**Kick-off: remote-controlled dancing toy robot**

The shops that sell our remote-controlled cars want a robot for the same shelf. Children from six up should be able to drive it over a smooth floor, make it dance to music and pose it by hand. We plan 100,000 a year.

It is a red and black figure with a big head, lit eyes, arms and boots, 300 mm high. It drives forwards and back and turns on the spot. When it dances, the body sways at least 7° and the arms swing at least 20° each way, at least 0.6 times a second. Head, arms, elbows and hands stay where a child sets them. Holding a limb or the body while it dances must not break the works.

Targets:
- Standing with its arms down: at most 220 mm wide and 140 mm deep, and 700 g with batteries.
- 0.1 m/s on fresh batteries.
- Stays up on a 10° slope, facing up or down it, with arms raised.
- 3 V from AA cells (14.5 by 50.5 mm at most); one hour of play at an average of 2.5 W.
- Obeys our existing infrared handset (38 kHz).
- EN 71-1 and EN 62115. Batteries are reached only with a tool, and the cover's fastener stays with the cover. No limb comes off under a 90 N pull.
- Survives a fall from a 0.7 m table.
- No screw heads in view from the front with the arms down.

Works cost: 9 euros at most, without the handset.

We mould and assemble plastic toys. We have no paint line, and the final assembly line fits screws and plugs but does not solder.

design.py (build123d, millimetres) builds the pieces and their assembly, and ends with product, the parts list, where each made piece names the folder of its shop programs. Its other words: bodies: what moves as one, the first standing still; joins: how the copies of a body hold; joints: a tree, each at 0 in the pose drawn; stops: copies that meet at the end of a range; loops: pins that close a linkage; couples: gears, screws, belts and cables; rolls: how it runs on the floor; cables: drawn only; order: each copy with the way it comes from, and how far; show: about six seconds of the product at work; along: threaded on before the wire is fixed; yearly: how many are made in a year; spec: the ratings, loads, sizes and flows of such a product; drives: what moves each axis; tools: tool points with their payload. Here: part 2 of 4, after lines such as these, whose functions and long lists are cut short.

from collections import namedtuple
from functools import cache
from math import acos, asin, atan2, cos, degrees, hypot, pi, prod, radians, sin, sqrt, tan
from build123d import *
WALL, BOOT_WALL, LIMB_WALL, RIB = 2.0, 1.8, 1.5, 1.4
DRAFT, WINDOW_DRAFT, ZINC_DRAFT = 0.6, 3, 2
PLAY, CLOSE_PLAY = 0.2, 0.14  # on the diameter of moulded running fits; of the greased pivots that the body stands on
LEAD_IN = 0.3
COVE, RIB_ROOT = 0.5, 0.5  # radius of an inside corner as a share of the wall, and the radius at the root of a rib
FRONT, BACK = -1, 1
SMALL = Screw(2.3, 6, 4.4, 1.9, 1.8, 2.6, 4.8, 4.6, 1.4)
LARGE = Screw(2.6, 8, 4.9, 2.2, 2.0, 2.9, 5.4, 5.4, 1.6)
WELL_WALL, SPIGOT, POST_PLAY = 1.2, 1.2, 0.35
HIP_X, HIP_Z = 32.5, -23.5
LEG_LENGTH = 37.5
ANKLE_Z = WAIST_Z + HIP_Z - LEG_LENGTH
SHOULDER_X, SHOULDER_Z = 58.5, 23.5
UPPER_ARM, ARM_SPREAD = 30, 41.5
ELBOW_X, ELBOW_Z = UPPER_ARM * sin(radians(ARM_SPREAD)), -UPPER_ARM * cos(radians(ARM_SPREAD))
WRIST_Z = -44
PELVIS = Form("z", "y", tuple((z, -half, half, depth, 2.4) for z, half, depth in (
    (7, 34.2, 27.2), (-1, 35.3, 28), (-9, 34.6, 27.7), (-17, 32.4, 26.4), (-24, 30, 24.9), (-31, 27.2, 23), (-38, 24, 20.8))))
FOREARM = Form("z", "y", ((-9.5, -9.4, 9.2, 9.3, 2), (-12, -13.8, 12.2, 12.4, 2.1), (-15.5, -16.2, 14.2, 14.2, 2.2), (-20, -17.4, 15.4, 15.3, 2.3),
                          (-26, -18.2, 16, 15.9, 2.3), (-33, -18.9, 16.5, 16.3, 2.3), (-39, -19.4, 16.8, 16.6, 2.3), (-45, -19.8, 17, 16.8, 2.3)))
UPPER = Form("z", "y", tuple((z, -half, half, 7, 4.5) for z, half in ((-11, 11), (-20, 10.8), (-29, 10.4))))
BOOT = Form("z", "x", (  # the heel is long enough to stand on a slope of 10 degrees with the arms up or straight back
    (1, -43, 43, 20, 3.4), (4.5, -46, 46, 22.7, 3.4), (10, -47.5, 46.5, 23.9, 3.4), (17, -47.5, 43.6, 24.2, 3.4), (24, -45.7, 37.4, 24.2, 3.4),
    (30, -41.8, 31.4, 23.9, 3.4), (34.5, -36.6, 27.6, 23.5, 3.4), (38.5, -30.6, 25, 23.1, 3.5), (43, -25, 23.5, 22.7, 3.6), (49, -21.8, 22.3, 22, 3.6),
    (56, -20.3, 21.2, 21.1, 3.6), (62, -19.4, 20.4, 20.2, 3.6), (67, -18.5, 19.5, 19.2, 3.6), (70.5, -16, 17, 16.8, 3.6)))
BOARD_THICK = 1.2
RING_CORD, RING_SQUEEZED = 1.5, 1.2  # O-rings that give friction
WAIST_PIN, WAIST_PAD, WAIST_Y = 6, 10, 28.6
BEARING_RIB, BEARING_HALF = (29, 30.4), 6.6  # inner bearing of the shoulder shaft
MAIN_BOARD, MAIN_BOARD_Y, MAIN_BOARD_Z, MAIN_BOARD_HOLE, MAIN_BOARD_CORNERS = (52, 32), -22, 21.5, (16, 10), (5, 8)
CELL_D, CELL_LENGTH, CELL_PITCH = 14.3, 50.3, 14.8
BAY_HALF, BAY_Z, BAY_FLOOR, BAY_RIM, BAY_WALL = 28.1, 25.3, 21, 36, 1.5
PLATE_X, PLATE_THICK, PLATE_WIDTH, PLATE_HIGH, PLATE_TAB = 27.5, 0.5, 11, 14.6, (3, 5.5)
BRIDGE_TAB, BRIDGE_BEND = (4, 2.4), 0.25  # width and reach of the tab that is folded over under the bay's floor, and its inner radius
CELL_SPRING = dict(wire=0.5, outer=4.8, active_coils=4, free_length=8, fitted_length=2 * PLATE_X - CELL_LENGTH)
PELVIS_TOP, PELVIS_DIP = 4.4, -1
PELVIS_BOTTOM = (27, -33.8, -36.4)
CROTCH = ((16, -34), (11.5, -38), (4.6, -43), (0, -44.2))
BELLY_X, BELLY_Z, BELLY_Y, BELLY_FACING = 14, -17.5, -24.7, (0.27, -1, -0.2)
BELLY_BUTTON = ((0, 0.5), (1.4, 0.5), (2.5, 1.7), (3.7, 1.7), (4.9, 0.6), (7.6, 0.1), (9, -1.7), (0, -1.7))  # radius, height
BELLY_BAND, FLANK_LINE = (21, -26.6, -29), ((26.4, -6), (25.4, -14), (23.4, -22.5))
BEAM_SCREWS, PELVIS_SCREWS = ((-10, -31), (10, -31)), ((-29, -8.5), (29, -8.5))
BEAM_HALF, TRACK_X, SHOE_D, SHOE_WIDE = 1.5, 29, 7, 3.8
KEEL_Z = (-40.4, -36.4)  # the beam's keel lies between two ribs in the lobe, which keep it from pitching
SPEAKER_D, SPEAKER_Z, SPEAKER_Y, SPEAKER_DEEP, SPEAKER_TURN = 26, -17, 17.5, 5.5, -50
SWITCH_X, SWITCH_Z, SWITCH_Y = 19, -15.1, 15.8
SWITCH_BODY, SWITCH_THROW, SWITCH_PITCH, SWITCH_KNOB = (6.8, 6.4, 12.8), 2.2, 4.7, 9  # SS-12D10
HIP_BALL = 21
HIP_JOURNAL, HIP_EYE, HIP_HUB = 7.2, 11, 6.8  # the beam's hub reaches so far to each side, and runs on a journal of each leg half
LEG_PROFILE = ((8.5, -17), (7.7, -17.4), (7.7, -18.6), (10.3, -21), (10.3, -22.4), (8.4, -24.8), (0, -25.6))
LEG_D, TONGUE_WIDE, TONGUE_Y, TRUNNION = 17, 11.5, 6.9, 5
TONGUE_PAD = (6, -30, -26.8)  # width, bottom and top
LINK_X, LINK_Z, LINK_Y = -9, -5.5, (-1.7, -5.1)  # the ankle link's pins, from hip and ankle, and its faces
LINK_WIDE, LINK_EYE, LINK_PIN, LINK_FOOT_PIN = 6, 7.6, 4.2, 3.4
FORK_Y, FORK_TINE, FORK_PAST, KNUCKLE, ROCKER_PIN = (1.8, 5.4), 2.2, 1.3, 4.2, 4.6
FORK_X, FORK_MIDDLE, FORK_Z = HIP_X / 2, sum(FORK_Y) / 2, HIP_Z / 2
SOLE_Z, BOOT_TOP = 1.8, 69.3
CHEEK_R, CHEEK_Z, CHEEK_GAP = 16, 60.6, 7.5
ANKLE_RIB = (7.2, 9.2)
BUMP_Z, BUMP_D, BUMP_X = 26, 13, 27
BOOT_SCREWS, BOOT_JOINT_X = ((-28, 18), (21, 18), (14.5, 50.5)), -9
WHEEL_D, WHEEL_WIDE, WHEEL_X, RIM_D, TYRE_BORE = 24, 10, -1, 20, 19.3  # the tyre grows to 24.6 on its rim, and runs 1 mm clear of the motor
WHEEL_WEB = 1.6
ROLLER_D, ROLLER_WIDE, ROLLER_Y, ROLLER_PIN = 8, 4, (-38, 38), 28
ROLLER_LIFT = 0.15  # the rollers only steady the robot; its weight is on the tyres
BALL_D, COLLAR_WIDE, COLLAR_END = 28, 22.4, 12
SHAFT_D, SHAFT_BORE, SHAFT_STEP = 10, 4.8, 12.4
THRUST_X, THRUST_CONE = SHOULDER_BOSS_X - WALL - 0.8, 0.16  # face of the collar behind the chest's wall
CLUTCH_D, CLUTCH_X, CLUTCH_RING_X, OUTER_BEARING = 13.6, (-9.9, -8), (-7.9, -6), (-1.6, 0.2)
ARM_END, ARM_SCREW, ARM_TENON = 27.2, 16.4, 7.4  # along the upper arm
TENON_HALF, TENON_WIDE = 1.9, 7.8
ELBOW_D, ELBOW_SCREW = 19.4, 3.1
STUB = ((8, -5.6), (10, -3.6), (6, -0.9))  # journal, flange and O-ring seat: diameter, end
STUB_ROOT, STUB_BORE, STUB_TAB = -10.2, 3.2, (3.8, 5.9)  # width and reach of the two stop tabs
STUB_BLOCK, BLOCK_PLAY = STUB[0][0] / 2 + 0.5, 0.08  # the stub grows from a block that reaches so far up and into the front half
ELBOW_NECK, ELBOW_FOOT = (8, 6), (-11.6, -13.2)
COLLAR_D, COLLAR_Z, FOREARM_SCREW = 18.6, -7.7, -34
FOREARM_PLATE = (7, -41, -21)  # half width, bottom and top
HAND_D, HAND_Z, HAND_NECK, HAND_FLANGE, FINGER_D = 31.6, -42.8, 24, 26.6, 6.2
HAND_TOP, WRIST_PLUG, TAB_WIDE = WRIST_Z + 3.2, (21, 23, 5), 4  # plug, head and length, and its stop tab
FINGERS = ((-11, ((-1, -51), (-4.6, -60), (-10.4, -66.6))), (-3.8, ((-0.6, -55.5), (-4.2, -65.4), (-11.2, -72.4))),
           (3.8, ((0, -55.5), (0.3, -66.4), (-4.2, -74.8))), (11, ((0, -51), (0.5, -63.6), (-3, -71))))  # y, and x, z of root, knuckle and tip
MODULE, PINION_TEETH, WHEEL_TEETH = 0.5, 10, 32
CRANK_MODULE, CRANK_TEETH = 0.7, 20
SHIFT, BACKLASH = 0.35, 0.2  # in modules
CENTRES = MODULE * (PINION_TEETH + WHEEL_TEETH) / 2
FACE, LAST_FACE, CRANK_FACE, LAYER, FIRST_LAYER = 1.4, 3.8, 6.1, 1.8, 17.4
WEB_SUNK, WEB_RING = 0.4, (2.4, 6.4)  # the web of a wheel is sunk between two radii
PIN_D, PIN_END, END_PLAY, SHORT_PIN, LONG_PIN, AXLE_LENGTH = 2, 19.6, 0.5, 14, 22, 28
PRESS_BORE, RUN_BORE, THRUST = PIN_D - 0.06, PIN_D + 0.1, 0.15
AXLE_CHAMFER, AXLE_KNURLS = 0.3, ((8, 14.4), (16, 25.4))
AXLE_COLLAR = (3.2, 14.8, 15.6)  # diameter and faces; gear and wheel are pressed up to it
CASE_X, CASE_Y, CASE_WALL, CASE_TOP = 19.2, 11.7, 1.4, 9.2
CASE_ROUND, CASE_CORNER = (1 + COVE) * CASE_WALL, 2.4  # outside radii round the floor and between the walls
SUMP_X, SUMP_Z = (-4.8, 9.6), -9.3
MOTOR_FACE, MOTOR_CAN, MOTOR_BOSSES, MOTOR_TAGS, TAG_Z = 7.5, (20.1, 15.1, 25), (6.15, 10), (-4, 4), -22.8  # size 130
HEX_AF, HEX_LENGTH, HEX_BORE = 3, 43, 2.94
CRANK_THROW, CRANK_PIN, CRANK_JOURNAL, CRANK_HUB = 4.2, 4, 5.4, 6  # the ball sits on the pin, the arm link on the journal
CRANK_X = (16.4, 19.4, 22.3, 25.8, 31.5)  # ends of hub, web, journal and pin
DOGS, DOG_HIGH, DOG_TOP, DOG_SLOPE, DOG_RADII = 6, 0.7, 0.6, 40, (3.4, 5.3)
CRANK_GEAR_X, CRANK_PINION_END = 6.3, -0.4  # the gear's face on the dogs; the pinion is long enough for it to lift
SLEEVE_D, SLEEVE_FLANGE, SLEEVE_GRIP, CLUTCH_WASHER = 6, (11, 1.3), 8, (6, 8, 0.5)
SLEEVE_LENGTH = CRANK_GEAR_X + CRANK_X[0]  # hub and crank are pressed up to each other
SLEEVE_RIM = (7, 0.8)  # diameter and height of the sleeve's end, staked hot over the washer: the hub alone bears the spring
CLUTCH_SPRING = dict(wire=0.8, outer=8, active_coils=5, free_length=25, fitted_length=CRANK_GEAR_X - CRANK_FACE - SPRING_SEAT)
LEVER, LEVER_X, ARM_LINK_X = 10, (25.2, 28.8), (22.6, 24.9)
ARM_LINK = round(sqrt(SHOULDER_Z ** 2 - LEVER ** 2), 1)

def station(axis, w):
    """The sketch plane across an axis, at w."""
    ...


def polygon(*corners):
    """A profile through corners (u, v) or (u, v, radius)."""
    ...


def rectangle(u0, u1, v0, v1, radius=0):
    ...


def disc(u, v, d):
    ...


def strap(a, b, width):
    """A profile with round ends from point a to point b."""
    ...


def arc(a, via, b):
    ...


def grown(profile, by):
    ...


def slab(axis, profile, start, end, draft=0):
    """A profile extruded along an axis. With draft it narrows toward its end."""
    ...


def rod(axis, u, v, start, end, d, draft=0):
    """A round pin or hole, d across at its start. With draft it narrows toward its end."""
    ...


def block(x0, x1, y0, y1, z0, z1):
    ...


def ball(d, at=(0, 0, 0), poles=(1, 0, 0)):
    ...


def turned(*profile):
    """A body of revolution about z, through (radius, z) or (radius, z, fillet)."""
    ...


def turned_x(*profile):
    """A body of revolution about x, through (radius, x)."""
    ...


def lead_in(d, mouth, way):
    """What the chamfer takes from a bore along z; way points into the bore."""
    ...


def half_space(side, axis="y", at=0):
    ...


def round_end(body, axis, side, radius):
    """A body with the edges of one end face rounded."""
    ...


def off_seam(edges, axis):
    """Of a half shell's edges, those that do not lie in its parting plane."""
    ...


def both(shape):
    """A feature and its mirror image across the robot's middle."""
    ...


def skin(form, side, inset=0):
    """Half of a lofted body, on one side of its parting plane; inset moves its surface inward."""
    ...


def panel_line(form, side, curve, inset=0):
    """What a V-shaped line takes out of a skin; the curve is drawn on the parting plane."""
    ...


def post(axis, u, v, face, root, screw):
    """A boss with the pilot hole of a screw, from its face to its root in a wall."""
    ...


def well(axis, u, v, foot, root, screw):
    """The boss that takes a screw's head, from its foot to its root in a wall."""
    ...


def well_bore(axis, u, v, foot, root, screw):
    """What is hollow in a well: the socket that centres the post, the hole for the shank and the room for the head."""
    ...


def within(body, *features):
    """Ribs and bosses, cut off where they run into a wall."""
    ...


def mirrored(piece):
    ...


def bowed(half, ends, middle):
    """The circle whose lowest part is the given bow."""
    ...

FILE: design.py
def bridge_corners(tab=0):
    """The bridge's outline, with so much of its tab lying flat."""
    half, wide = (PLATE_WIDTH + CELL_PITCH) / 2, BRIDGE_TAB[0] / 2
    return [(-half, 0, 1), (-wide, 0), (-wide, -tab), (wide, -tab), (wide, 0), (half, 0, 1), (half, PLATE_HIGH, 1), (-half, PLATE_HIGH, 1)]


@cache
def make_cell_bridge():
    """Its tab goes through the bay's floor and is folded over, so it stays when the cells are changed."""
    (wide, reach), under, bend = BRIDGE_TAB, -BAY_WALL - 0.1, BRIDGE_BEND
    fold = polygon((-1, 0), (under, 0, bend), (under, -reach), (under - PLATE_THICK, -reach), (under - PLATE_THICK, PLATE_THICK, bend + PLATE_THICK),
                   (-1, PLATE_THICK))
    with BuildPart() as part:
        with BuildSketch():
            add(polygon(*bridge_corners(1)))
        extrude(amount=PLATE_THICK)
        add(slab("x", fold, -wide / 2, wide / 2))
    return part.part


def coil(wire, outer, fitted_length, **_):
    with BuildPart() as part:
        with BuildSketch():
            Circle(outer / 2)
            Circle(outer / 2 - wire, mode=Mode.SUBTRACT)
        extrude(amount=fitted_length)
    return part.part


def make_cell_spring():
    return coil(**CELL_SPRING)


def main_board_corners():
    x, y, (low, high) = MAIN_BOARD[0] / 2, MAIN_BOARD[1] / 2, MAIN_BOARD_CORNERS
    return [(-x, low - y), (low - x, -y), (x - low, -y), (x, low - y), (x, y - high), (x - high, y), (high - x, y), (-x, y - high)]


@cache
def make_main_board():
    with BuildPart() as part:
        with BuildSketch():
            Polygon(*main_board_corners(), align=None)
            with Locations([(s * MAIN_BOARD_HOLE[0], MAIN_BOARD_HOLE[1]) for s in (-1, 1)]):
                Circle(SMALL.clear / 2, mode=Mode.SUBTRACT)
        extrude(amount=BOARD_THICK)
    return part.part


# ---------------------------------------------------------------- pelvis

@cache
def pelvis_body(side, inset=0):
    """Half of the pelvis with the lobe between the legs; an inset body is open above."""
    half, ends, middle = PELVIS_BOTTOM
    rim = ((45, PELVIS_TOP), (28, PELVIS_TOP), (24, PELVIS_DIP), (-24, PELVIS_DIP), (-28, PELVIS_TOP), (-45, PELVIS_TOP))
    top = rectangle(-45, 45, -50, 20) if inset else polygon((-45, -50), (45, -50), *rim)
    outline = (top & bowed(half, ends + inset, middle + inset)).face()
    (r0, z0), (r1, z1), (r2, z2), (_, z3) = CROTCH
    lobe = turned((0, z0 + 1), (r0 - inset * 1.4, z0 + 1), (r0 - inset * 1.4, z0), (r1 - inset * 1.6, z1),
                  (r2 - inset * 0.7, z2 + inset * 0.9, 6 - 2 * inset), (0, z3 + inset))
    return (skin(PELVIS, side, inset) & slab("y", outline, 0, side * 40, 1)) + (lobe & half_space(side))


def pelvis_openings():
    """Room for the hip balls, the tops of the legs and the eyes of the ankle links."""
    eye = rod("y", HIP_X + LINK_X, HIP_Z + LINK_Z, 0, LINK_Y[1] - 0.6, LINK_EYE + 1, WINDOW_DRAFT)
    return [*both(ball(HIP_BALL + 1, (HIP_X, 0, HIP_Z), (0, 1, 0)) + rod("z", HIP_X, 0, HIP_Z - 3, HIP_Z - 20, LEG_D + 3.6)), *both(eye)]


def waist_eye(side):
    return rod("y", 0, 0, side * WAIST_Y, side * (WAIST_Y - 3), WAIST_PAD)


def crank_tracks(side):
    """A round channel in each flank. The ball on a crank pin runs to and fro in it, and so rocks the chest."""
    tube = rod("y", TRACK_X, 0, 0, side * 22, SHOE_D + 2.6, -1.2) - rod("y", TRACK_X, 0, 0, side * 22, SHOE_D + PLAY + 0.04, DRAFT)
    return both(tube & slab("y", rectangle(TRACK_X - 2.3, 45, -9, 9), 0, side * 22, -DRAFT))


def beam_post(x, z):
    """It passes through the hip beam, which lies on its shoulder."""
    boss = rod("y", x, z, BEAM_HALF + SPIGOT, -BEAM_HALF, LARGE.post, -DRAFT) + rod("y", x, z, -BEAM_HALF, -35, 7, -DRAFT)
    return boss - rod("y", x, z, BEAM_HALF + SPIGOT, -35, LARGE.pilot, DRAFT)


def keel_rib(side):
    return slab("y", rectangle(-RIB / 2, RIB / 2, CROTCH[-1][1], KEEL_Z[1]), side * (BEAM_HALF + 0.02), side * 16, -DRAFT)


@cache
def make_pelvis_front():
    half, ends, middle = BELLY_BAND
    with BuildPart() as part:
        add(pelvis_body(FRONT))
        add(both(Plane((BELLY_X, BELLY_Y, BELLY_Z), z_dir=BELLY_FACING) * turned(*BELLY_BUTTON)))
        add(panel_line(PELVIS, FRONT, arc((-half, ends), (0, middle), (half, ends))), mode=Mode.SUBTRACT)
        add(both(panel_line(PELVIS, FRONT, arc(*FLANK_LINE))), mode=Mode.SUBTRACT)
        add(pelvis_body(FRONT, WALL), mode=Mode.SUBTRACT)
        add(waist_eye(FRONT))
        add(within(pelvis_body(FRONT, WALL / 2) + half_space(BACK), *crank_tracks(FRONT), keel_rib(FRONT),
                   *(post("y", x, z, SPIGOT, -35, LARGE) for x, z in PELVIS_SCREWS),
                   *(beam_post(x, z) for x, z in BEAM_SCREWS)))
        add([rod("y", 0, 0, -20, -35, WAIST_PIN + PLAY), *pelvis_openings()], mode=Mode.SUBTRACT)
    return part.part


def pelvis_wells():
    return [*((x, z, 0) for x, z in PELVIS_SCREWS), *((x, z, BEAM_HALF) for x, z in BEAM_SCREWS)]


@cache
def make_pelvis_back():
    wide, deep, long = SWITCH_BODY
    switch = rectangle(SWITCH_X - wide / 2, SWITCH_X + wide / 2, SWITCH_Z - long / 2, SWITCH_Z + long / 2)
    speaker_seat = rod("y", 0, SPEAKER_Z, SPEAKER_Y - 2.5, 35, SPEAKER_D + 2.7, -1.5)
    speaker_seat -= [rod("y", 0, SPEAKER_Z, SPEAKER_Y, 10, SPEAKER_D + 0.3), rod("y", 0, SPEAKER_Z, SPEAKER_Y, 35, SPEAKER_D - 1.6, 1.5)]
    switch_seat = slab("y", grown(switch, 1.5), SWITCH_Y - 3, 35, -DRAFT)
    switch_seat -= [slab("y", grown(switch, 0.15), SWITCH_Y, 10), slab("y", grown(switch, -0.8), SWITCH_Y, 35, DRAFT)]
    with BuildPart() as part:
        add(pelvis_body(BACK))
        add(pelvis_body(BACK, WALL), mode=Mode.SUBTRACT)
        add(waist_eye(BACK))
        add(within(pelvis_body(BACK, WALL / 2), *crank_tracks(BACK), keel_rib(BACK), speaker_seat, switch_seat,
                   *(well("y", x, z, foot, 35, LARGE) for x, z, foot in pelvis_wells())))
        with BuildSketch(station("y", SPEAKER_Y + 0.5)):  # sound holes and the switch's slot
            with Locations((0, SPEAKER_Z)):
                Circle(0.9)
                for radius, count in ((4.4, 6), (8.8, 12)):
                    with PolarLocations(radius, count):
                        Circle(0.9)
            with Locations((SWITCH_X, SWITCH_Z)):
                Rectangle(3.8, 4.2 + SWITCH_THROW)
        extrude(amount=-12, taper=-DRAFT, mode=Mode.SUBTRACT)
        add([*(well_bore("y", x, z, foot, 35, LARGE) for x, z, foot in pelvis_wells()), rod("y", 0, 0, 10, 35, WAIST_PIN + PLAY), *pelvis_openings()],
            mode=Mode.SUBTRACT)
    return part.part


def hip_journal(side, play=0):
    """One of the two cones that a leg turns on; they stand apart by the thickness of the hip beam."""
    return rod("y", 0, 0, side * (BEAM_HALF + 0.1 * (not play)), side * HIP_BALL / 2, HIP_JOURNAL + play, -ZINC_DRAFT)


@cache
def make_hip_beam():
    (screw_x, screw_z), pin, hip = BEAM_SCREWS[1], (HIP_X + LINK_X, HIP_Z + LINK_Z), Pos(HIP_X, 0, HIP_Z)
    with BuildPart() as part:
        with BuildSketch(station("y", -BEAM_HALF)) as outline:
            add([polygon((0, HIP_Z + 3), (0, KEEL_Z[0]), (4.8, KEEL_Z[0], 2), (13.4, screw_z - 2.3, 1), (pin[0] + 1.6, pin[1] - 3, 3), (HIP_X, HIP_Z - 3),
                         (HIP_X, HIP_Z + 3)), disc(HIP_X, HIP_Z, HIP_EYE)])
            fillet(outline.vertices().filter_by(lambda corner: HIP_X - HIP_EYE / 2 < corner.X < HIP_X), 1)
            mirror(about=Plane.YZ)
        extrude(amount=-2 * BEAM_HALF, taper=ZINC_DRAFT)
        for side in (FRONT, BACK):  # the hubs
            add(both(rod("y", HIP_X, HIP_Z, side * BEAM_HALF, side * HIP_HUB, HIP_EYE - 0.3, ZINC_DRAFT / 2)))
            add(both(hip * hip_journal(side, CLOSE_PLAY)), mode=Mode.SUBTRACT)
        add(both(rod("y", *pin, -BEAM_HALF, LINK_Y[1] - 0.1, LINK_PIN + 0.06, ZINC_DRAFT / 2)))
        add([rod("y", 0, HIP_Z, BEAM_HALF, FORK_Y[0] - 0.1, ROCKER_PIN + 1),
             rod("y", 0, HIP_Z, BEAM_HALF, FORK_Y[1] + 0.15, ROCKER_PIN + 0.07, ZINC_DRAFT / 2)])
        add(both(rod("y", HIP_X, HIP_Z, -BEAM_HALF, BEAM_HALF, SMALL.post + 1.4, -ZINC_DRAFT)), mode=Mode.SUBTRACT)
        add([rod("y", screw_x, screw_z, -BEAM_HALF, BEAM_HALF, LARGE.post + POST_PLAY, -ZINC_DRAFT),
             slab("y", strap((-screw_x - 0.15, screw_z), (0.3 - screw_x, screw_z), LARGE.post + POST_PLAY), -BEAM_HALF, BEAM_HALF, -ZINC_DRAFT),
             rod("y", 0, HIP_Z, -BEAM_HALF, FORK_Y[1] + 0.15, SMALL.pilot, -ZINC_DRAFT / 2)], mode=Mode.SUBTRACT)
    return part.part


@cache
def make_sway_rocker():
    """Drawn about its pivot: a knuckle for each leg, and one above for the chest."""
    neck, top = KNUCKLE / 2 - 0.8, -FORK_Z
    with BuildPart() as part:
        with BuildSketch(station("y", FORK_Y[0])):
            add(polygon((0, -2.2), (5, -2.2), (FORK_X - 6, -neck), (FORK_X, -neck), (FORK_X, neck), (FORK_X - 2.4, neck), (2.6, top - 5),
                        (neck, top - 2.4), (neck, top), (0, top)))
            mirror(about=Plane.YZ)
            add([disc(0, 0, ROCKER_PIN + 4), disc(0, top, KNUCKLE), *(disc(s * FORK_X, 0, KNUCKLE) for s in (-1, 1))])
            Circle((ROCKER_PIN + CLOSE_PLAY) / 2, mode=Mode.SUBTRACT)
        extrude(amount=FORK_Y[0] - FORK_Y[1])
    return part.part


# ---------------------------------------------------------------- legs and boots

def tongue_outline(inset=0):
    return strap((0, -20), (0, -LEG_LENGTH), TONGUE_WIDE - 2 * inset)


@cache
def leg_body(side, inset=0):
    """Half of a leg: hip ball, shank with its collar, and the tongue that goes into the boot."""
    shank = turned((0, 0), (LEG_D / 2 - inset, 0),
                   *((max(r - inset * 1.1, 0), z + inset * (k > 3)) for k, (r, z) in enumerate(LEG_PROFILE) if not inset or k != 4))
    tongue = slab("y", tongue_outline(inset), 0, side * (TONGUE_Y - inset), DRAFT)
    return ((ball(HIP_BALL - 2 * inset, poles=(0, 0, 1)) + shank) & half_space(side)) + tongue


def leg_openings(side):
    """Ways for the hip beam, the ankle link and the motor leads."""
    deep, low = (LINK_Y[1] - 0.3, -12.8) if side == FRONT else (BEAM_HALF + 0.15, -10.6)
    in_collar = [slab("y", rectangle(-LINK_WIDE / 2 - 1.1, LINK_WIDE / 2 + 1.1, -27, -15), 0, LINK_Y[1] - 0.15, DRAFT)] if side == FRONT else []
    return [slab("y", rectangle(-14, -4.2, low, 5.1), 0, deep, WINDOW_DRAFT), *in_collar,
            slab("y", rectangle(-9, 9, -LEG_LENGTH - 9, -LEG_LENGTH + 1.2), 0, side * (TONGUE_Y - LIMB_WALL), WINDOW_DRAFT)]


def trunnion(side):
    return rod("y", 0, -LEG_LENGTH, side * (TONGUE_Y - 0.1), side * (ANKLE_RIB[1] + 0.2), TRUNNION)


def fork_outline():
    """The fork that reaches inward from the hip ball, round a knuckle of the sway rocker."""
    slot, tip = KNUCKLE + CLOSE_PLAY, -FORK_X - FORK_PAST
    half = slot / 2 + FORK_TINE
    return (polygon((0, -half), (0, half), (tip, half, 1.4), (tip, -half, 1.4)) - strap((0.2 - FORK_X, 0), (tip - 9, 0), slot)).face()


@cache
def make_left_leg_front():
    with BuildPart() as part:
        add([leg_body(FRONT), trunnion(FRONT)])
        add([leg_body(FRONT, LIMB_WALL), *leg_openings(FRONT)], mode=Mode.SUBTRACT)
        face, (wide, low, high) = BEAM_HALF + 0.1, TONGUE_PAD
        add(slab("y", rectangle(-wide / 2, wide / 2, low, high, 0.5), -TONGUE_Y, -TONGUE_Y - 0.5, WINDOW_DRAFT))
        boss = hip_journal(FRONT) + rod("y", 0, 0, -face, face, SMALL.post + 1, DRAFT) + rod("y", 0, 0, 0, face + SPIGOT, SMALL.post)
        add(within(ball(HIP_BALL - LIMB_WALL), boss - rod("y", 0, 0, face + SPIGOT, -12, SMALL.pilot, DRAFT)))
    return part.part


@cache
def make_left_leg_back():
    with BuildPart() as part:
        add([leg_body(BACK), trunnion(BACK), slab("y", fork_outline(), *FORK_Y)])
        add([leg_body(BACK, LIMB_WALL), *leg_openings(BACK)], mode=Mode.SUBTRACT)
        add(within(ball(HIP_BALL - LIMB_WALL), hip_journal(BACK)))
        add(well_bore("y", 0, 0, BEAM_HALF + 0.1, 12, SMALL), mode=Mode.SUBTRACT)
    return part.part


def make_right_leg_front():
    return mirrored(make_left_leg_front())


def make_right_leg_back():
    return mirrored(make_left_leg_back())


@cache
def make_left_ankle_link():
    """Drawn about its upper eye. With leg, beam and boot it makes a parallelogram, and it is cranked to pass through the leg."""
    inner, outer, foot = -LINK_X - LINK_WIDE / 2, -LINK_X + LINK_WIDE / 2, -LEG_LENGTH
    with BuildPart() as part:
        with BuildSketch(station("y", LINK_Y[1])):
            add(polygon((1.3, 2), (-1.3, -2), (inner, -7.4, 2), (inner, foot + 4.2, 2), (0, foot + 2.4), (0, foot - 2.6), (outer, foot - 1.6, 4),
                        (outer, -4.8, 4)))
            add([disc(0, 0, LINK_EYE), disc(0, foot, LINK_FOOT_PIN + 2.4)])
        extrude(amount=LINK_Y[1] - LINK_Y[0], taper=ZINC_DRAFT)
        add(rod("y", 0, 0, LINK_Y[1], LINK_Y[0], LINK_PIN + CLOSE_PLAY - 0.06, -ZINC_DRAFT / 2), mode=Mode.SUBTRACT)
        for side, y in zip((BACK, FRONT), LINK_Y):
            shoulder = side * (TONGUE_Y + 0.05)
            add([rod("y", 0, foot, y, shoulder, LINK_FOOT_PIN + 1.4, ZINC_DRAFT / 2),
                 rod("y", 0, foot, shoulder, side * ANKLE_RIB[1], LINK_FOOT_PIN + 0.04, ZINC_DRAFT / 2)])
    return part.part


def make_right_ankle_link():
    return mirrored(make_left_ankle_link())


INNER, OUTER = -1, 1
WHEEL_Z, ROLLER_Z = WHEEL_D / 2, ROLLER_D / 2 + ROLLER_LIFT
BOOT_MOTOR_Z, DANCE_MOTOR_Z, CASE_FOOT = 2 * CENTRES, 3 * CENTRES, -7
NEST_Z = (WHEEL_Z + CASE_FOOT - 0.1, WHEEL_Z + BOOT_MOTOR_Z + CASE_TOP + 0.05)


@cache
def boot_body(side, inset=0):
    return skin(BOOT, side, inset) & slab("x", rectangle(-60, 60, SOLE_Z + inset * 0.9, BOOT_TOP - inset), 0, side * 32, DRAFT)


def boot_panel(side, wide, low, high, height, radius=2):
    """A raised panel on the boot's front, reaching wide from the seam; it narrows a little on the way, for draft."""
    lean = wide * tan(radians(1))
    outline = polygon((-side, low), (side * wide, low + lean, min(radius, 2)), (side * wide, high - lean, radius), (-side, high))
    return skin(BOOT, side, -height) & slab("y", outline, -3, -70)


def cheek(side, inset=0):
    return ball(2 * (CHEEK_R - inset), (0, 0, CHEEK_Z)) & block(side * CHEEK_GAP, side * 30, -20, 20, BOOT_TOP - 1 - 2 * inset, 90)


def boot_openings(side):
    """Notches for the leg, the wheel and the rollers, and a trough in the sole under the gears."""
    wheel = 10.2
    leg = slab("x", rectangle(-ANKLE_RIB[0], ANKLE_RIB[0], BOOT_TOP - 5, 90), 0, side * CHEEK_GAP, DRAFT)
    hollow = cheek(side, 1.6) & slab("x", rectangle(-ANKLE_RIB[0], ANKLE_RIB[0], 60, 90), 0, side * 20, DRAFT)
    return [leg, hollow, slab("x", rectangle(-wheel, wheel, -1, 6), 0, side * (WHEEL_WIDE / 2 + 1.8), WINDOW_DRAFT),
            slab("x", rectangle(-4.5, 4.5, SOLE_Z + 1.15, 6), 0, side * (CASE_X - 3), DRAFT),
            *(rod("x", y, ROLLER_Z, 0, side * (ROLLER_WIDE / 2 + 0.25), ROLLER_D + 1.9, WINDOW_DRAFT) for y in ROLLER_Y)]


def ankle_ribs(top):
    """The profiles of the two ribs that bear the ankle, up to a height."""
    (near, far), foot = ANKLE_RIB, ANKLE_Z + LINK_Z - 3.8
    return [polygon((s * near, foot, RIB_ROOT), (s * far, foot, RIB_ROOT), (s * far, top), (s * near, top)) for s in (-1, 1)]


def boot_room(side):
    """What is hollow in a boot's half, round in every corner: all but the ankle's ribs and the block for the gearbox's cradle."""
    wide, high = CASE_Y + 0.1 + RIB, NEST_Z[1] + RIB
    cradle = slab("x", rectangle(-wide, wide, -wide, high, CASE_ROUND + RIB), side * (CASE_X - 2.8), side * 30, -DRAFT)
    with BuildPart() as room:
        add(boot_body(side, BOOT_WALL))
        fillet(off_seam(room.edges(), Axis.X), COVE * BOOT_WALL)
        for rib in (round_end(cradle, Axis.X, -side, RIB_ROOT), *(slab("x", rib, 0, side * 30, -DRAFT) for rib in ankle_ribs(75))):
            add(rib, mode=Mode.SUBTRACT)
            fillet(off_seam(room.edges(Select.NEW), Axis.X), RIB_ROOT)
    return room.part


def case_cradle(side):
    """What is hollow in the cradle: the nest for the gear case's round edges, and the room behind it."""
    (low, high), wide = NEST_Z, CASE_Y + 0.1
    nest = round_end(slab("x", rectangle(-wide, wide, -wide, high, CASE_CORNER), side * 10, side * (CASE_X + 0.1)), Axis.X, side, CASE_CORNER - 0.1)
    behind = slab("x", rectangle(1 - CASE_Y, CASE_Y - 1, low, high - 1, RIB), side * 10, side * 30, DRAFT) & boot_body(side, BOOT_WALL)
    return [nest & half_space(1, "z", low), round_end(behind.solid(), Axis.X, side, RIB_ROOT)]


def boot_half(side):
    fingers = ankle_ribs(ANKLE_Z + LINK_Z + 2.7)
    sockets = [slab("x", strap((y, 1), (y, ROLLER_Z), 4.6), side * ROLLER_WIDE / 2, side * 30, -DRAFT) for y in ROLLER_Y]  # for the rollers' pins
    toe = [boot_panel(side, 20.5, 5.5, 34.6, 0.5, 11), boot_panel(side, 14.6, 16, 32, 1.1, 4), boot_panel(side, 10.6, 19, 29.6, 1.7)]
    bars = [boot_panel(side, 12, z - 0.9, z + 0.9, 1.3, 0.5) for z in (8, 11.7)]
    shin = [(30, 47.6, 66, 0.8), (30, 52.5, 62, 1.4), (30, 36.6, 43, 0.8)] if side == INNER else [(5.5, 47.6, 66, 0.8), (2.5, 36.6, 43, 0.8)]
    with BuildPart() as part:
        add([boot_body(side), cheek(side)])
        for panel in (*toe, *bars, *(boot_panel(side, *p) for p in shin)):
            add(panel)
        instep = Face(arc((-27, 45), (-6, 40), (9, 8)).offset_2d(0.4))
        add(slab("x", instep, -side, side * 40, -DRAFT) - skin(BOOT, side, 0.6), mode=Mode.SUBTRACT)
        if side == INNER:
            add(Pos(0, 2, BUMP_Z) * turned_x((0, -20), (BUMP_D / 2, -20), (BUMP_D / 2 - 0.6, -BUMP_X + 0.8, 2), (0, -BUMP_X)))
        add(boot_room(side), mode=Mode.SUBTRACT)
        for hollow in case_cradle(side):
            add(hollow, mode=Mode.SUBTRACT)
        add(within(boot_body(side, BOOT_WALL / 2) + half_space(-side, "x"), *sockets,
                   *(well("x", y, z, BOOT_JOINT_X, 30, LARGE) if side == OUTER else post("x", y, z, BOOT_JOINT_X + SPIGOT, -30, LARGE)
                     for y, z in BOOT_SCREWS)))
        if side == INNER:
            add(rod("x", 2, BUMP_Z, -20, -BUMP_X + 2.2, BUMP_D - 4.4, 3), mode=Mode.SUBTRACT)
            add([slab("x", grown(finger, 0.45), 0, LINK_X, DRAFT) for finger in fingers], mode=Mode.SUBTRACT)
        else:
            add([well_bore("x", y, z, BOOT_JOINT_X, 30, LARGE) for y, z in BOOT_SCREWS], mode=Mode.SUBTRACT)
            add([slab("x", finger, 0, LINK_X, DRAFT) for finger in fingers])  # they cross the seam and close the bearing of the ankle link
        add([rod("y", 0, ANKLE_Z, -10, 10, TRUNNION + CLOSE_PLAY), rod("y", LINK_X, ANKLE_Z + LINK_Z, -10, 10, LINK_FOOT_PIN + CLOSE_PLAY)],
            mode=Mode.SUBTRACT)
        add([*boot_openings(side), *(rod("x", y, ROLLER_Z, 0, side * (ROLLER_PIN + END_PLAY) / 2, PIN_D + 0.32, DRAFT * 0.9) for y in ROLLER_Y)],
            mode=Mode.SUBTRACT)
    return part.part


@cache
def make_left_boot_inner():
    return boot_half(INNER)


@cache
def make_left_boot_outer():
    return boot_half(OUTER)


def make_right_boot_inner():
    return mirrored(make_left_boot_inner())


def make_right_boot_outer():
    return mirrored(make_left_boot_outer())


@cache
def make_wheel():
    half, r, web, cove = WHEEL_WIDE / 2, RIM_D / 2, WHEEL_WEB / 2, COVE * WHEEL_WEB
    with BuildPart() as part:
        with BuildSketch(Plane.XZ):
            add(polygon((0.97, 0), (r, 0), (r - 0.06, half), (r - 1.4, half), (r - 1.5, web, cove), (2.7, web, cove), (2.6, half), (0.97, half)))
            mirror(about=Plane.XZ)
        revolve()
        add([lead_in(PRESS_BORE, s * half, -s) for s in (-1, 1)], mode=Mode.SUBTRACT)
    return part.part


@cache
def make_tyre():
    half, r = WHEEL_WIDE / 2, WHEEL_D / 2
    with BuildPart() as part:
        with BuildSketch(Plane.XZ):
            Polygon((TYRE_BORE / 2, 0), (r, 0), (r - 0.06, half - 1), (r - 0.8, half), (TYRE_BORE / 2 + 0.05, half), align=None)
            mirror(about=Plane.XZ)
        revolve()
    return part.part


@cache
def make_roller():
    half, r, bore = ROLLER_WIDE / 2, ROLLER_D / 2, (PIN_D + PLAY) / 2
    with BuildPart() as part:
        with BuildSketch(Plane.XZ):
            Polygon((bore, 0), (r, 0), (r - 0.03, half - 0.4), (r - 0.4, half), (bore + 0.03, half), align=None)
            mirror(about=Plane.XZ)
        revolve()
    return part.part


# ---------------------------------------------------------------- arms

ALONG_ARM = Rot(0, -ARM_SPREAD, 0)  # its -z runs from the left shoulder to the elbow
AT_ELBOW = Pos(ELBOW_X, 0, ELBOW_Z)
BALL_SCREW, ARM_SCREW_AT = ((way * sin(radians(ARM_SPREAD)), -way * cos(radians(ARM_SPREAD))) for way in (ARM_TENON, ARM_SCREW))


@cache
def make_left_shoulder_shaft():
    """Its lever points along -y. Two steps hold it in the chest, a collar passes a pull on the arm to the chest's wall,
    and a flange holds the shoulder ball on it."""
    (x0, x1), r, step, rim = LEVER_X, SHAFT_D / 2, SHAFT_STEP / 2, CLUTCH_D / 2
    collar, (near, far), end = BEARING_RIB[1] + 0.2, (SHOULDER_X + x for x in CLUTCH_X), SHOULDER_X + OUTER_BEARING[1] + LEAD_IN
    with BuildPart() as part:
        add(turned_x((0, x0 - 0.1), (step, x0), (step, x1), (r, x1 + 0.04), (r, collar - 0.04), (step, collar), (step, collar + RIB),
                     (r, collar + RIB + 0.04, 0.6), (r, THRUST_X - RIB - 0.04, 0.6), (step, THRUST_X - RIB), (step, THRUST_X),
                     (r, THRUST_X + THRUST_CONE), (r, near), (rim, near + 0.04), (rim, far - 0.04), (r, far), (r, end - LEAD_IN), (r - LEAD_IN, end),
                     (0, end + 0.1)))
        add([slab("x", strap((0, 0), (-LEVER, 0), 6), x0, x1), rod("x", -LEVER, 0, x0, ARM_LINK_X[0] - 0.2, SMALL.post)])
        add([rod("x", 0, 0, x0 - 1, end - 2, SHAFT_BORE, DRAFT), rod("x", -LEVER, 0, ARM_LINK_X[0] - 0.2, x1, SMALL.pilot, DRAFT)], mode=Mode.SUBTRACT)
    return part.part


def make_right_shoulder_shaft():
    return mirrored(make_left_shoulder_shaft())


@cache
def shoulder_body(side, inset=0):
    """Half of the shoulder ball, with the collar that the upper arm stands on."""
    r, end = COLLAR_WIDE / 2 - inset, -COLLAR_END + inset
    body = ball(BALL_D - 2 * inset, poles=(0, 1, 0)) + ALONG_ARM * rod("z", 0, 0, 0, -15, 2 * r)
    return body & (ALONG_ARM * turned((0, end), (20, end + 0.4), (20, 20), (0, 20))) & half_space(side)

def shoulder_openings():
    """The shaft's bearings, the pocket that squeezes its O-ring, and the mortise for the upper arm."""
    return [rod("x", 0, 0, -16, OUTER_BEARING[1] + 0.5, SHAFT_D + PLAY) + rod("x", 0, 0, CLUTCH_X[1] - 0.5, CLUTCH_RING_X[1], SHAFT_D + 2 * RING_SQUEEZED),
            ALONG_ARM * slab("y", strap((0, -ARM_TENON), (0, -18), TENON_WIDE + 0.1), -TENON_HALF - 0.05, TENON_HALF + 0.05)]


def shoulder_half(side):
    face = CLUTCH_X[0] - 0.1
    thrust_face = turned_x((0, -15), (15, -15), (15, face + 0.12), (0, face - 0.06))
    ribs = ((CLUTCH_RING_X[0] + 0.05, CLUTCH_RING_X[1] + 1), OUTER_BEARING)
    with BuildPart() as part:
        add(shoulder_body(side))
        add(shoulder_body(side, LIMB_WALL) - thrust_face, mode=Mode.SUBTRACT)
        add(within(shoulder_body(side, LIMB_WALL / 2), *(slab("y", rectangle(*rib, -8, 8), 0, side * 15, -DRAFT) for rib in ribs),
                   well("y", *BALL_SCREW, TENON_HALF, 15, SMALL) if side == BACK else rod("y", *BALL_SCREW, -TENON_HALF, -15, 6.4, -DRAFT)))
        add(shoulder_openings(), mode=Mode.SUBTRACT)
        if side == BACK:
            add(well_bore("y", *BALL_SCREW, TENON_HALF, 15, SMALL), mode=Mode.SUBTRACT)
        else:
            add(rod("y", *BALL_SCREW, TENON_HALF + SPIGOT, -2, SMALL.post, -DRAFT))
            add(rod("y", *BALL_SCREW, TENON_HALF + SPIGOT, -9, SMALL.pilot, DRAFT), mode=Mode.SUBTRACT)
    return part.part


@cache
def upper_arm_body(side, inset=0, cupped=True):
    """Half of an upper arm. The front half goes on last, and cups the elbow ball."""
    length = slab("y", rectangle(-15, 15, -ARM_END + inset, -COLLAR_END - 0.05 - inset), 0, side * 9, DRAFT)
    straight = rod("y", 0, 0, 0, side * 9, ELBOW_D + 0.4 + 2.5 * inset, -DRAFT)
    socket = ball(ELBOW_D + 0.4, poles=(0, 1, 0)) if cupped and side == FRONT and not inset else straight
    below = slab("y", rectangle(-20, 20, -20, inset - STUB[0][0] / 2 - 0.3), 0, side * 9, -DRAFT)
    return ALONG_ARM * (skin(UPPER, side, inset) & length) - AT_ELBOW * socket - AT_ELBOW * below


def stub_block(side, more=0):
    """The inner corner of the upper arm, where the seam steps forward round the root of the stub."""
    reach = STUB_BLOCK + more
    end, draft = (-reach, WINDOW_DRAFT + DRAFT) if side == FRONT else (9, -DRAFT)
    return AT_ELBOW * slab("y", rectangle(-25, -5, -9, reach), 0, end, draft)


def upper_arm_half(side):
    """The back half carries the stub that the elbow turns on."""
    (journal, x0), (flange, x1), (seat, x2) = STUB
    stub = turned_x((0, STUB_ROOT), (journal / 2, STUB_ROOT), (journal / 2, x0), (flange / 2, x0 + 0.03), (flange / 2, x1 - 0.03), (seat / 2, x1),
                    (seat / 2, x2 - LEAD_IN), (seat / 2 - LEAD_IN, x2), (0, x2 + 0.05))
    stub += block(x0 + 0.05, x1 - 0.05, -STUB_TAB[0] / 2, STUB_TAB[0] / 2, -STUB_TAB[1], STUB_TAB[1])
    tenon = strap((0, -ARM_TENON), (0, 2 - COLLAR_END), TENON_WIDE) + rectangle(-TENON_WIDE / 2, TENON_WIDE / 2, -COLLAR_END - 1, -ARM_TENON)
    tenon -= disc(0, -ARM_TENON, SMALL.post + POST_PLAY)
    with BuildPart() as part:
        add(upper_arm_body(side))
        add(ALONG_ARM * (skin(UPPER, side, -0.5) & slab("x", rectangle(-2.6, 2.6, -24, -15, 1.2), 9, 15)))  # the rib on its outer face
        if side == FRONT:
            add(ALONG_ARM * panel_line(UPPER, FRONT, arc((8.4, -16), (8.35, -19.5), (8.2, -23))), mode=Mode.SUBTRACT)
        add(upper_arm_body(side, LIMB_WALL) - stub_block(BACK), mode=Mode.SUBTRACT)
        add(ALONG_ARM * slab("y", tenon.face(), 0, side * TENON_HALF))
        tie = ALONG_ARM * slab("y", rectangle(-1.4, 1.4, 1.6 - ARM_SCREW, 4 - ARM_SCREW), 0, side * 9, -DRAFT)
        add(within(upper_arm_body(side, LIMB_WALL / 2) + half_space(-side),
                   *([well("y", *ARM_SCREW_AT, 0, 9, SMALL)] if side == BACK else [post("y", *ARM_SCREW_AT, SPIGOT, -9, SMALL), tie])))
        if side == BACK:
            add([upper_arm_body(FRONT, cupped=False) & stub_block(FRONT), AT_ELBOW * stub])
        add([well_bore("y", *ARM_SCREW_AT, 0, 9, SMALL), AT_ELBOW * rod("x", 0, 0, 0, STUB_ROOT + 0.4, STUB_BORE, DRAFT)]
            if side == BACK else stub_block(FRONT, BLOCK_PLAY), mode=Mode.SUBTRACT)
    return part.part


def elbow_bore():
    """The room for the upper arm's stub: journal, flange with the sweep of its tabs, and the pocket that squeezes the O-ring."""
    (journal, x0), (flange, x1), (seat, x2) = STUB
    pocket, edge = seat / 2 + RING_SQUEEZED, STUB_TAB[0] / 2
    bore = turned_x((0, -12), (journal / 2 + 0.1, -12), (journal / 2 + 0.1, x0 - 0.12), (flange / 2 + 0.15, x0 - 0.1), (flange / 2 + 0.15, x1 + 0.1),
                    (pocket, x1 + 0.12), (pocket, x2 - 0.9), (seat / 2 + 0.1, x2 - 0.88), (seat / 2 + 0.1, x2 + 0.2), (0, x2 + 0.25))
    sweep = slab("x", (disc(0, 0, 2 * hypot(STUB_TAB[1], edge) + 0.3) & rectangle(-edge, 9, -9, edge)).face(), x0 - 1, x1 + 1)
    sweep &= slab("y", rectangle(x0 - 0.1, x1 + 0.1, -9, 9), -edge, 7, DRAFT)
    return bore + sweep + Rot(180, 0, 0) * sweep


def elbow_half(side):
    (wide, deep), (top, bottom) = ELBOW_NECK, ELBOW_FOOT
    with BuildPart() as part:
        add(ball(ELBOW_D, poles=(0, 1, 0)) & half_space(side))
        with BuildSketch(Plane.XZ):  # the foot that the forearm closes on
            add([rectangle(-wide / 2, wide / 2, top, -8), rectangle(-wide / 2 - 2.2, wide / 2 + 2.2, bottom, top)])
        extrude(amount=-side * deep / 2)
        add([ball(ELBOW_D - 2 * RIB, poles=(0, 1, 0)) & turned_x((0, STUB[2][1] + 2), (12, STUB[2][1] + 2.2), (12, 12), (0, 12)), elbow_bore()],
            mode=Mode.SUBTRACT)
        add(within(ball(ELBOW_D - RIB), well("y", ELBOW_SCREW, 0, 0, 12, SMALL) if side == BACK else post("y", ELBOW_SCREW, 0, SPIGOT, -12, SMALL)))
        if side == BACK:
            add(well_bore("y", ELBOW_SCREW, 0, 0, 12, SMALL), mode=Mode.SUBTRACT)
    return part.part


@cache
def forearm_body(side, inset=0):
    top = ELBOW_FOOT[0] + 0.1 if inset else 0
    return skin(FOREARM, side, inset) & slab("y", rectangle(-30, 30, WRIST_Z + inset, top + (LIMB_WALL - inset) * bool(inset)), 0, side * 20, DRAFT)


def forearm_openings(side):
    wide, deep = ELBOW_NECK
    neck = slab("y", rectangle(-wide / 2 - 0.06, wide / 2 + 0.06, -13, -5), 0, side * (deep / 2 + 0.05), DRAFT)
    return [ball(ELBOW_D + 0.1, poles=(0, 1, 0)), neck, rod("z", 0, 0, WRIST_Z - 2, WRIST_Z + 2.5, HAND_NECK - 0.3)]


def forearm_half(side):
    plate, low, high = FOREARM_PLATE
    scoop = Wire([Edge.make_spline([(-7.4, -13.5), (-5.8, -20.5), (0, -24), (5.8, -20.5), (7.2, -13.5)])])
    cuff = Wire([Edge.make_spline([(-11.4, -42.6), (-10.8, -35), (-6.6, -30.2), (-0.7, -29.5), (5.2, -30.2), (9.4, -35), (10, -42.6)])])
    with BuildPart() as part:
        add([forearm_body(side), turned((0, COLLAR_Z + 1), (COLLAR_D / 2, COLLAR_Z), (COLLAR_D / 2 + 0.9, -11), (0, -11)) & half_space(side)])
        add(skin(FOREARM, side, -0.6) & slab("x", rectangle(-plate, plate, low, high, 2), 5, 25))
        add([panel_line(FOREARM, side, line) for line in ((scoop, cuff) if side == FRONT else (cuff,))], mode=Mode.SUBTRACT)
        add(forearm_body(side, LIMB_WALL), mode=Mode.SUBTRACT)
        stop = slab("y", rectangle(WRIST_PLUG[1] / 2 + 0.5, 22, HAND_TOP + 0.5, HAND_TOP + 2.5), TAB_WIDE / 2, 16, -DRAFT)
        add(within(forearm_body(side, LIMB_WALL / 2) + half_space(-side), *(both(stop) if side == BACK else []),
                   well("y", 0, FOREARM_SCREW, 0, 20, SMALL) if side == BACK else post("y", 0, FOREARM_SCREW, SPIGOT, -20, SMALL)))
        add([*forearm_openings(side), *([well_bore("y", 0, FOREARM_SCREW, 0, 20, SMALL)] if side == BACK else [])], mode=Mode.SUBTRACT)
    return part.part


def hand_hollow():
    return turned((0, -30), (10.4, -30), (10, -48, 6), (6, -54.4, 6), (0, -55.6))


def finger(y, joints):
    """Two bones and three knuckles; a groove round each bone parts the segments."""
    points, r = [Vector(x, y, z) for x, z in joints], FINGER_D / 2
    bones = []
    for a, b, share in zip(points, points[1:], (0.62, 0.5)):
        long = (b - a).length
        groove = share * long
        bones.append(Plane(a, z_dir=b - a) * turned((0, 0), (r, 0), (r - 0.05, groove - 0.55), (r - 0.45, groove), (r - 0.05, groove + 0.55),
                                                    (r - 0.15, long), (0, long)))
    return bones[0].fuse(bones[1], *(ball(FINGER_D + grow, p) for p, grow in zip(points, (0.2, 0.3, 0.1))))


@cache
def make_left_hand():
    under, over = WRIST_Z - 0.1, WRIST_Z + LIMB_WALL + 0.1
    below = turned((0, under + 0.6), (20, under - 0.4), (20, -80), (0, -80))
    with BuildPart() as part:
        add(ball(HAND_D, (0, 0, HAND_Z)) & below)
        add(ball(HAND_D + 1.2, (0, 0, HAND_Z)) & slab("x", rectangle(-6, 6, -54, -46, 2), 5, 20))  # plate on the back of the hand
        add(turned((0, under - 1), (HAND_NECK / 2, under - 1), (HAND_NECK / 2, over), (HAND_FLANGE / 2, over + 0.03),
                   (HAND_FLANGE / 2, HAND_TOP - 0.05), (0, HAND_TOP + 0.15)))
        add([finger(y, joints) for y, joints in FINGERS])
        add(hand_hollow(), mode=Mode.SUBTRACT)
    return part.part


@cache
def make_wrist_plug():
    """It spreads the hand's neck in the cuff, and its tab ends the wrist's travel."""
    plug, head, long = WRIST_PLUG
    r = plug / 2
    with BuildPart() as part:
        with BuildSketch(Plane.XZ):
            Polygon((r - 1.4, -long), (r - 0.6, -long), (r - 0.1, 0.6 - long), (r, 0), (head / 2, 0), (head / 2, 1.2), (r - 1.5, 1.2), align=None)
        revolve()
        add(block(-TAB_WIDE / 2, TAB_WIDE / 2, -HAND_FLANGE / 2 - 1.2, 1 - r, 0, 3))
    return part.part


@cache
def make_left_shoulder_front():
    return shoulder_half(FRONT)


@cache
def make_left_shoulder_back():
    return shoulder_half(BACK)


@cache
def make_left_upper_arm_front():
    return upper_arm_half(FRONT)


@cache
def make_left_upper_arm_back():
    return upper_arm_half(BACK)


@cache
def make_left_elbow_front():
    return elbow_half(FRONT)


@cache
def make_left_elbow_back():
    return elbow_half(BACK)


@cache
def make_left_forearm_front():
    return forearm_half(FRONT)


@cache
def make_left_forearm_back():
    return forearm_half(BACK)


def make_right_shoulder_front():
    return mirrored(make_left_shoulder_front())


def make_right_shoulder_back():
    return mirrored(make_left_shoulder_back())


def make_right_upper_arm_front():
    return mirrored(make_left_upper_arm_front())


def make_right_upper_arm_back():
    return mirrored(make_left_upper_arm_back())


def make_right_elbow_front():
    return mirrored(make_left_elbow_front())


def make_right_elbow_back():
    return mirrored(make_left_elbow_back())


def make_right_forearm_front():
    return mirrored(make_left_forearm_front())


def make_right_forearm_back():
    return mirrored(make_left_forearm_back())


def make_right_hand():
    return mirrored(make_left_hand())


# ---------------------------------------------------------------- gearboxes

def teeth(count, module, shift):
    """A spur gear's outline, 20 degree involute. A pinion (shift > 0) has a tooth on its x axis; a wheel has a gap there, and round roots."""
    pitch = module * count / 2
    base, root, tip = pitch * cos(radians(20)), pitch - module * (1.25 - shift), pitch + module * (shift + (0.85 if shift > 0 else 1))

    def half_angle(r):
        pressure = acos(min(base / r, 1))
        return (pi / 2 + 2 * shift * tan(radians(20)) - BACKLASH / 2) / count + tan(radians(20)) - radians(20) - tan(pressure) + pressure

    def at(r, angle):
        return (r * cos(angle), r * sin(angle))

    edges, step = [], 2 * pi / count
    for k in range(count):
        middle = (k + (shift < 0) / 2) * step
        rise, fall = ([at(r, middle + way * half_angle(r)) for r in (base, (base + tip) / 2, tip)] for way in (-1, 1))
        foot = root if shift > 0 else min(root + root * (step / 2 - half_angle(base)), base - 0.05)
        feet = [at(foot, angle) for angle in (middle - half_angle(base), middle + half_angle(base), middle + step - half_angle(base))]
        floor = Edge.make_line(feet[1], feet[2]) if shift > 0 else Edge.make_three_point_arc(feet[1], at(root, middle + step / 2), feet[2])
        edges += [Edge.make_line(feet[0], rise[0]), Edge.make_three_point_arc(*rise), Edge.make_line(rise[2], fall[2]),
                  Edge.make_three_point_arc(*fall[::-1]), Edge.make_line(fall[0], feet[1]), floor]
    return Face(Wire(edges))


def hexagon(across_flats):
    with BuildSketch() as sketch:
        RegularPolygon(across_flats / 2, 6, major_radius=False)
    return sketch.face()


@cache
def make_motor_pinion():
    """Pressed on until it is flush with the shaft's end."""
    with BuildPart() as part:
        with BuildSketch():
            add(teeth(PINION_TEETH, MODULE, SHIFT))
            Circle(PRESS_BORE / 2, mode=Mode.SUBTRACT)
        extrude(amount=2 * FACE)
        add([lead_in(PRESS_BORE, 0, 1), lead_in(PRESS_BORE, 2 * FACE, -1)], mode=Mode.SUBTRACT)
    return part.part


def ring_recess(inner, outer, face, floor):
    return turned((inner - 0.1, face), (outer + 0.1, face), (outer, floor), (inner, floor))


def stepped_gear(face, pinion, length):
    with BuildPart() as part:
        extrude(teeth(WHEEL_TEETH, MODULE, -SHIFT), amount=face, dir=(0, 0, 1))
        extrude(pinion, amount=length, dir=(0, 0, 1))
        extrude(disc(0, 0, 3.6), amount=THRUST, dir=(0, 0, -1))
        add([ring_recess(*WEB_RING, 0, WEB_SUNK), rod("z", 0, 0, -1, length, RUN_BORE)], mode=Mode.SUBTRACT)
        if face > FACE:
            add(ring_recess(4.7, WEB_RING[1], face, face / 2), mode=Mode.SUBTRACT)
    return part.part


@cache
def make_compound_gear():
    return stepped_gear(FACE, teeth(PINION_TEETH, MODULE, SHIFT), 2 * LAYER - 0.2)


@cache
def make_long_compound_gear():
    return stepped_gear(FACE, teeth(PINION_TEETH, MODULE, SHIFT), LAYER + LAST_FACE + 0.2)


@cache
def make_crank_pinion():
    """A plain hub lies between wheel and pinion, beside the clutch's flange."""
    with BuildPart() as part:
        add(stepped_gear(LAST_FACE, teeth(PINION_TEETH, CRANK_MODULE, SHIFT), FIRST_LAYER - 3 * LAYER - CRANK_PINION_END))
        add(rod("z", 0, 0, LAST_FACE, LAST_FACE + 1.4, 9, DRAFT) - rod("z", 0, 0, 0, 9, RUN_BORE))
    return part.part


@cache
def make_axle_gear():
    hub = FIRST_LAYER - 3 * LAYER - (PIN_END - AXLE_COLLAR[1])
    with BuildPart() as part:
        extrude(teeth(WHEEL_TEETH, MODULE, -SHIFT), amount=LAST_FACE, dir=(0, 0, 1))
        add(rod("z", 0, 0, LAST_FACE, hub, 5, DRAFT))
        add([ring_recess(*WEB_RING, 0, WEB_SUNK), ring_recess(2.7, WEB_RING[1], LAST_FACE, LAST_FACE / 2), rod("z", 0, 0, 0, 9, PRESS_BORE),
             lead_in(PRESS_BORE, hub, -1)], mode=Mode.SUBTRACT)
    return part.part


def clutch_dogs(more=0):
    """The ridges on the clutch hub's flange; with more, the grooves that they lie in."""
    (inner, outer), high, run = DOG_RADII, DOG_HIGH + more, 1 / tan(radians(DOG_SLOPE))
    base = DOG_TOP / 2 + DOG_HIGH * run
    ridge = slab("x", polygon((-base, 0), (base, 0), (base - high * run, high), (high * run - base, high)), inner - 6 * more, outer + more)
    return [Rot(0, 0, 360 / DOGS * k) * ridge for k in range(DOGS)]


@cache
def make_crank_gear():
    with BuildPart() as part:
        with BuildSketch():
            add(teeth(CRANK_TEETH, CRANK_MODULE, -SHIFT))
            Circle((SLEEVE_D + 0.1) / 2, mode=Mode.SUBTRACT)
        extrude(amount=CRANK_FACE)
        add(clutch_dogs(0.1), mode=Mode.SUBTRACT)
    return part.part


def hex_lead_in(mouth, way):
    return Solid.make_loft([(station("z", mouth + way * depth) * hexagon(HEX_BORE + 2 * (LEAD_IN - depth))).outer_wire() for depth in (0, 2 * LEAD_IN)],
                           ruled=True)


def plain_clutch_hub(long):
    """Its sleeve carries the crank gear and guides the spring; it grips the shaft at the flange's end only."""
    flange, thick = SLEEVE_FLANGE
    with BuildPart() as part:
        add([rod("z", 0, 0, 0, -thick, flange, DRAFT), rod("z", 0, 0, 0, long, SLEEVE_D, DRAFT), *clutch_dogs()])
        add([slab("z", hexagon(HEX_BORE), -thick, SLEEVE_GRIP), hex_lead_in(-thick, 1), rod("z", 0, 0, SLEEVE_GRIP - thick, long, 3.5, -DRAFT)],
            mode=Mode.SUBTRACT)
    return part.part


@cache
def make_clutch_hub():
    """As staked: the sleeve's end fills the washer and is rolled over it."""
    (rim, high), (bore, _, thick), inner = SLEEVE_RIM, CLUTCH_WASHER, SLEEVE_D / 2 - 0.5
    face = SLEEVE_LENGTH - high
    with BuildPart() as part:
        add(plain_clutch_hub(SLEEVE_LENGTH))
        add(turned((inner, face - thick), (bore / 2, face - thick), (bore / 2, face), (rim / 2, face), (rim / 2, SLEEVE_LENGTH, 0.6),
                   (inner, SLEEVE_LENGTH)))
    return part.part


def make_clutch_spring():
    return coil(**CLUTCH_SPRING)


@cache
def make_crank():
    """Pressed on until the shaft meets the floor of its bore, in a nest that holds the two pins half a turn apart."""
    hub, face, back, step, tip = (x - CRANK_X[1] for x in CRANK_X)
    with BuildPart() as part:
        with BuildSketch():
            add([disc(0, 0, 8.6), disc(CRANK_THROW, 0, CRANK_JOURNAL + 1.4)])
        extrude(amount=back)
        add([rod("z", 0, 0, face, hub, CRANK_HUB, DRAFT), rod("z", CRANK_THROW, 0, back, step, CRANK_JOURNAL, DRAFT),
             rod("z", CRANK_THROW, 0, step, tip, CRANK_PIN + 0.1, DRAFT / 2)])
        add([slab("z", hexagon(HEX_BORE), hub, HEX_LENGTH / 2 - CRANK_X[1]), hex_lead_in(hub, 1)], mode=Mode.SUBTRACT)
    return part.part


@cache
def make_crank_ball():
    with BuildPart() as part:
        Sphere(SHOE_D / 2)
        Box(SHOE_D + 1, SHOE_D + 1, SHOE_WIDE, mode=Mode.INTERSECT)
        Cylinder((CRANK_PIN + 0.05 + PLAY) / 2, SHOE_WIDE, mode=Mode.SUBTRACT)
    return part.part


@cache
def make_crank_shaft():
    with BuildPart() as part:
        with BuildSketch():
            add(hexagon(HEX_AF))
        extrude(amount=HEX_LENGTH / 2, both=True)
    return part.part


@cache
def make_axle():
    """Knurled where gear and wheel are pressed on."""
    with BuildPart() as part:
        Cylinder(PIN_D / 2, AXLE_LENGTH, align=(Align.CENTER, Align.CENTER, Align.MIN))
        chamfer(part.edges().filter_by(GeomType.CIRCLE), AXLE_CHAMFER)
        add(rod("z", 0, 0, *AXLE_COLLAR[1:], AXLE_COLLAR[0]))
    return part.part


@cache
def make_arm_link():
    with BuildPart() as part:
        with BuildSketch():
            add([strap((0, 0), (ARM_LINK, 0), 4), disc(0, 0, CRANK_JOURNAL + 3), disc(ARM_LINK, 0, 7.8)])
            add([disc(0, 0, CRANK_JOURNAL + PLAY), disc(ARM_LINK, 0, SMALL.post + PLAY)], mode=Mode.SUBTRACT)
        extrude(amount=ARM_LINK_X[1] - ARM_LINK_X[0])
    return part.part


def case_body(side, motor_z, inset=0):
    """Half of a gear case, its wall even round every corner. A boot's is open below; the chest's has a sump for the crank gear."""
    x, top, corner, step = CASE_X - inset, motor_z + CASE_TOP - inset, CASE_CORNER - inset, COVE * CASE_WALL + inset
    if motor_z == BOOT_MOTOR_Z:
        outline = rectangle(-x, x, CASE_FOOT - 2 * CASE_CORNER - inset, top, corner)
    else:
        low, sump, start, end = -6 + inset, SUMP_Z + inset, SUMP_X[0] + inset, SUMP_X[1] - inset
        outline = polygon((-x, low, corner), (start, low, step), (start, sump, corner), (end, sump, corner), (end, low, step), (x, low, corner),
                          (x, top, corner), (-x, top, corner))
    return round_end(slab("y", outline, 0, side * (CASE_Y - inset), DRAFT), Axis.Y, side, CASE_ROUND - inset)


def above_foot(side):
    """The open foot of a boot's case leans, so that the mould shuts on a slope there."""
    return slab("y", rectangle(-30, 30, CASE_FOOT, 60), 0, side * (CASE_Y + 1), WINDOW_DRAFT)


def case_shafts(motor_z):
    """Height, inner end and the inner bearing's rib of each round shaft."""
    first = (motor_z - CENTRES, PIN_END - SHORT_PIN, (4.6, 7.85))
    if motor_z == BOOT_MOTOR_Z:
        return [first, (0, PIN_END - AXLE_LENGTH, (-9.5, -6.5))]
    return [first, (CENTRES, PIN_END - LONG_PIN, (CRANK_PINION_END - 3.3, CRANK_PINION_END - 0.3))]


def case_openings(side, motor_z):
    """Half bores for motor and shafts, and the notch for the motor's tags."""
    tail = MOTOR_FACE - MOTOR_CAN[2]
    nose, bell = (d + 0.1 for d in MOTOR_BOSSES)
    bores = [Pos(0, 0, motor_z) * turned_x((0, -CASE_X - 2), (bell / 2, -CASE_X - 0.2), (bell / 2, tail + 1), (0, tail + 1)),
             rod("x", 0, motor_z, MOTOR_FACE - 1, MOTOR_FACE + 3, nose),
             *(rod("x", 0, z, start - 0.1, PIN_END + END_PLAY, PIN_D + 0.05) if z else rod("x", 0, 0, start - 0.2, PIN_END + 0.2, PIN_D + 0.15)
               for z, start, _ in case_shafts(motor_z)),
             slab("y", rectangle(tail + 0.2, tail + 4.2, motor_z + 6, motor_z + 12), 0, side * 5.6, WINDOW_DRAFT)]
    return bores if motor_z == BOOT_MOTOR_Z else [*bores, *both(rod("x", 0, 0, CRANK_X[0], 25, CRANK_HUB + PLAY))]
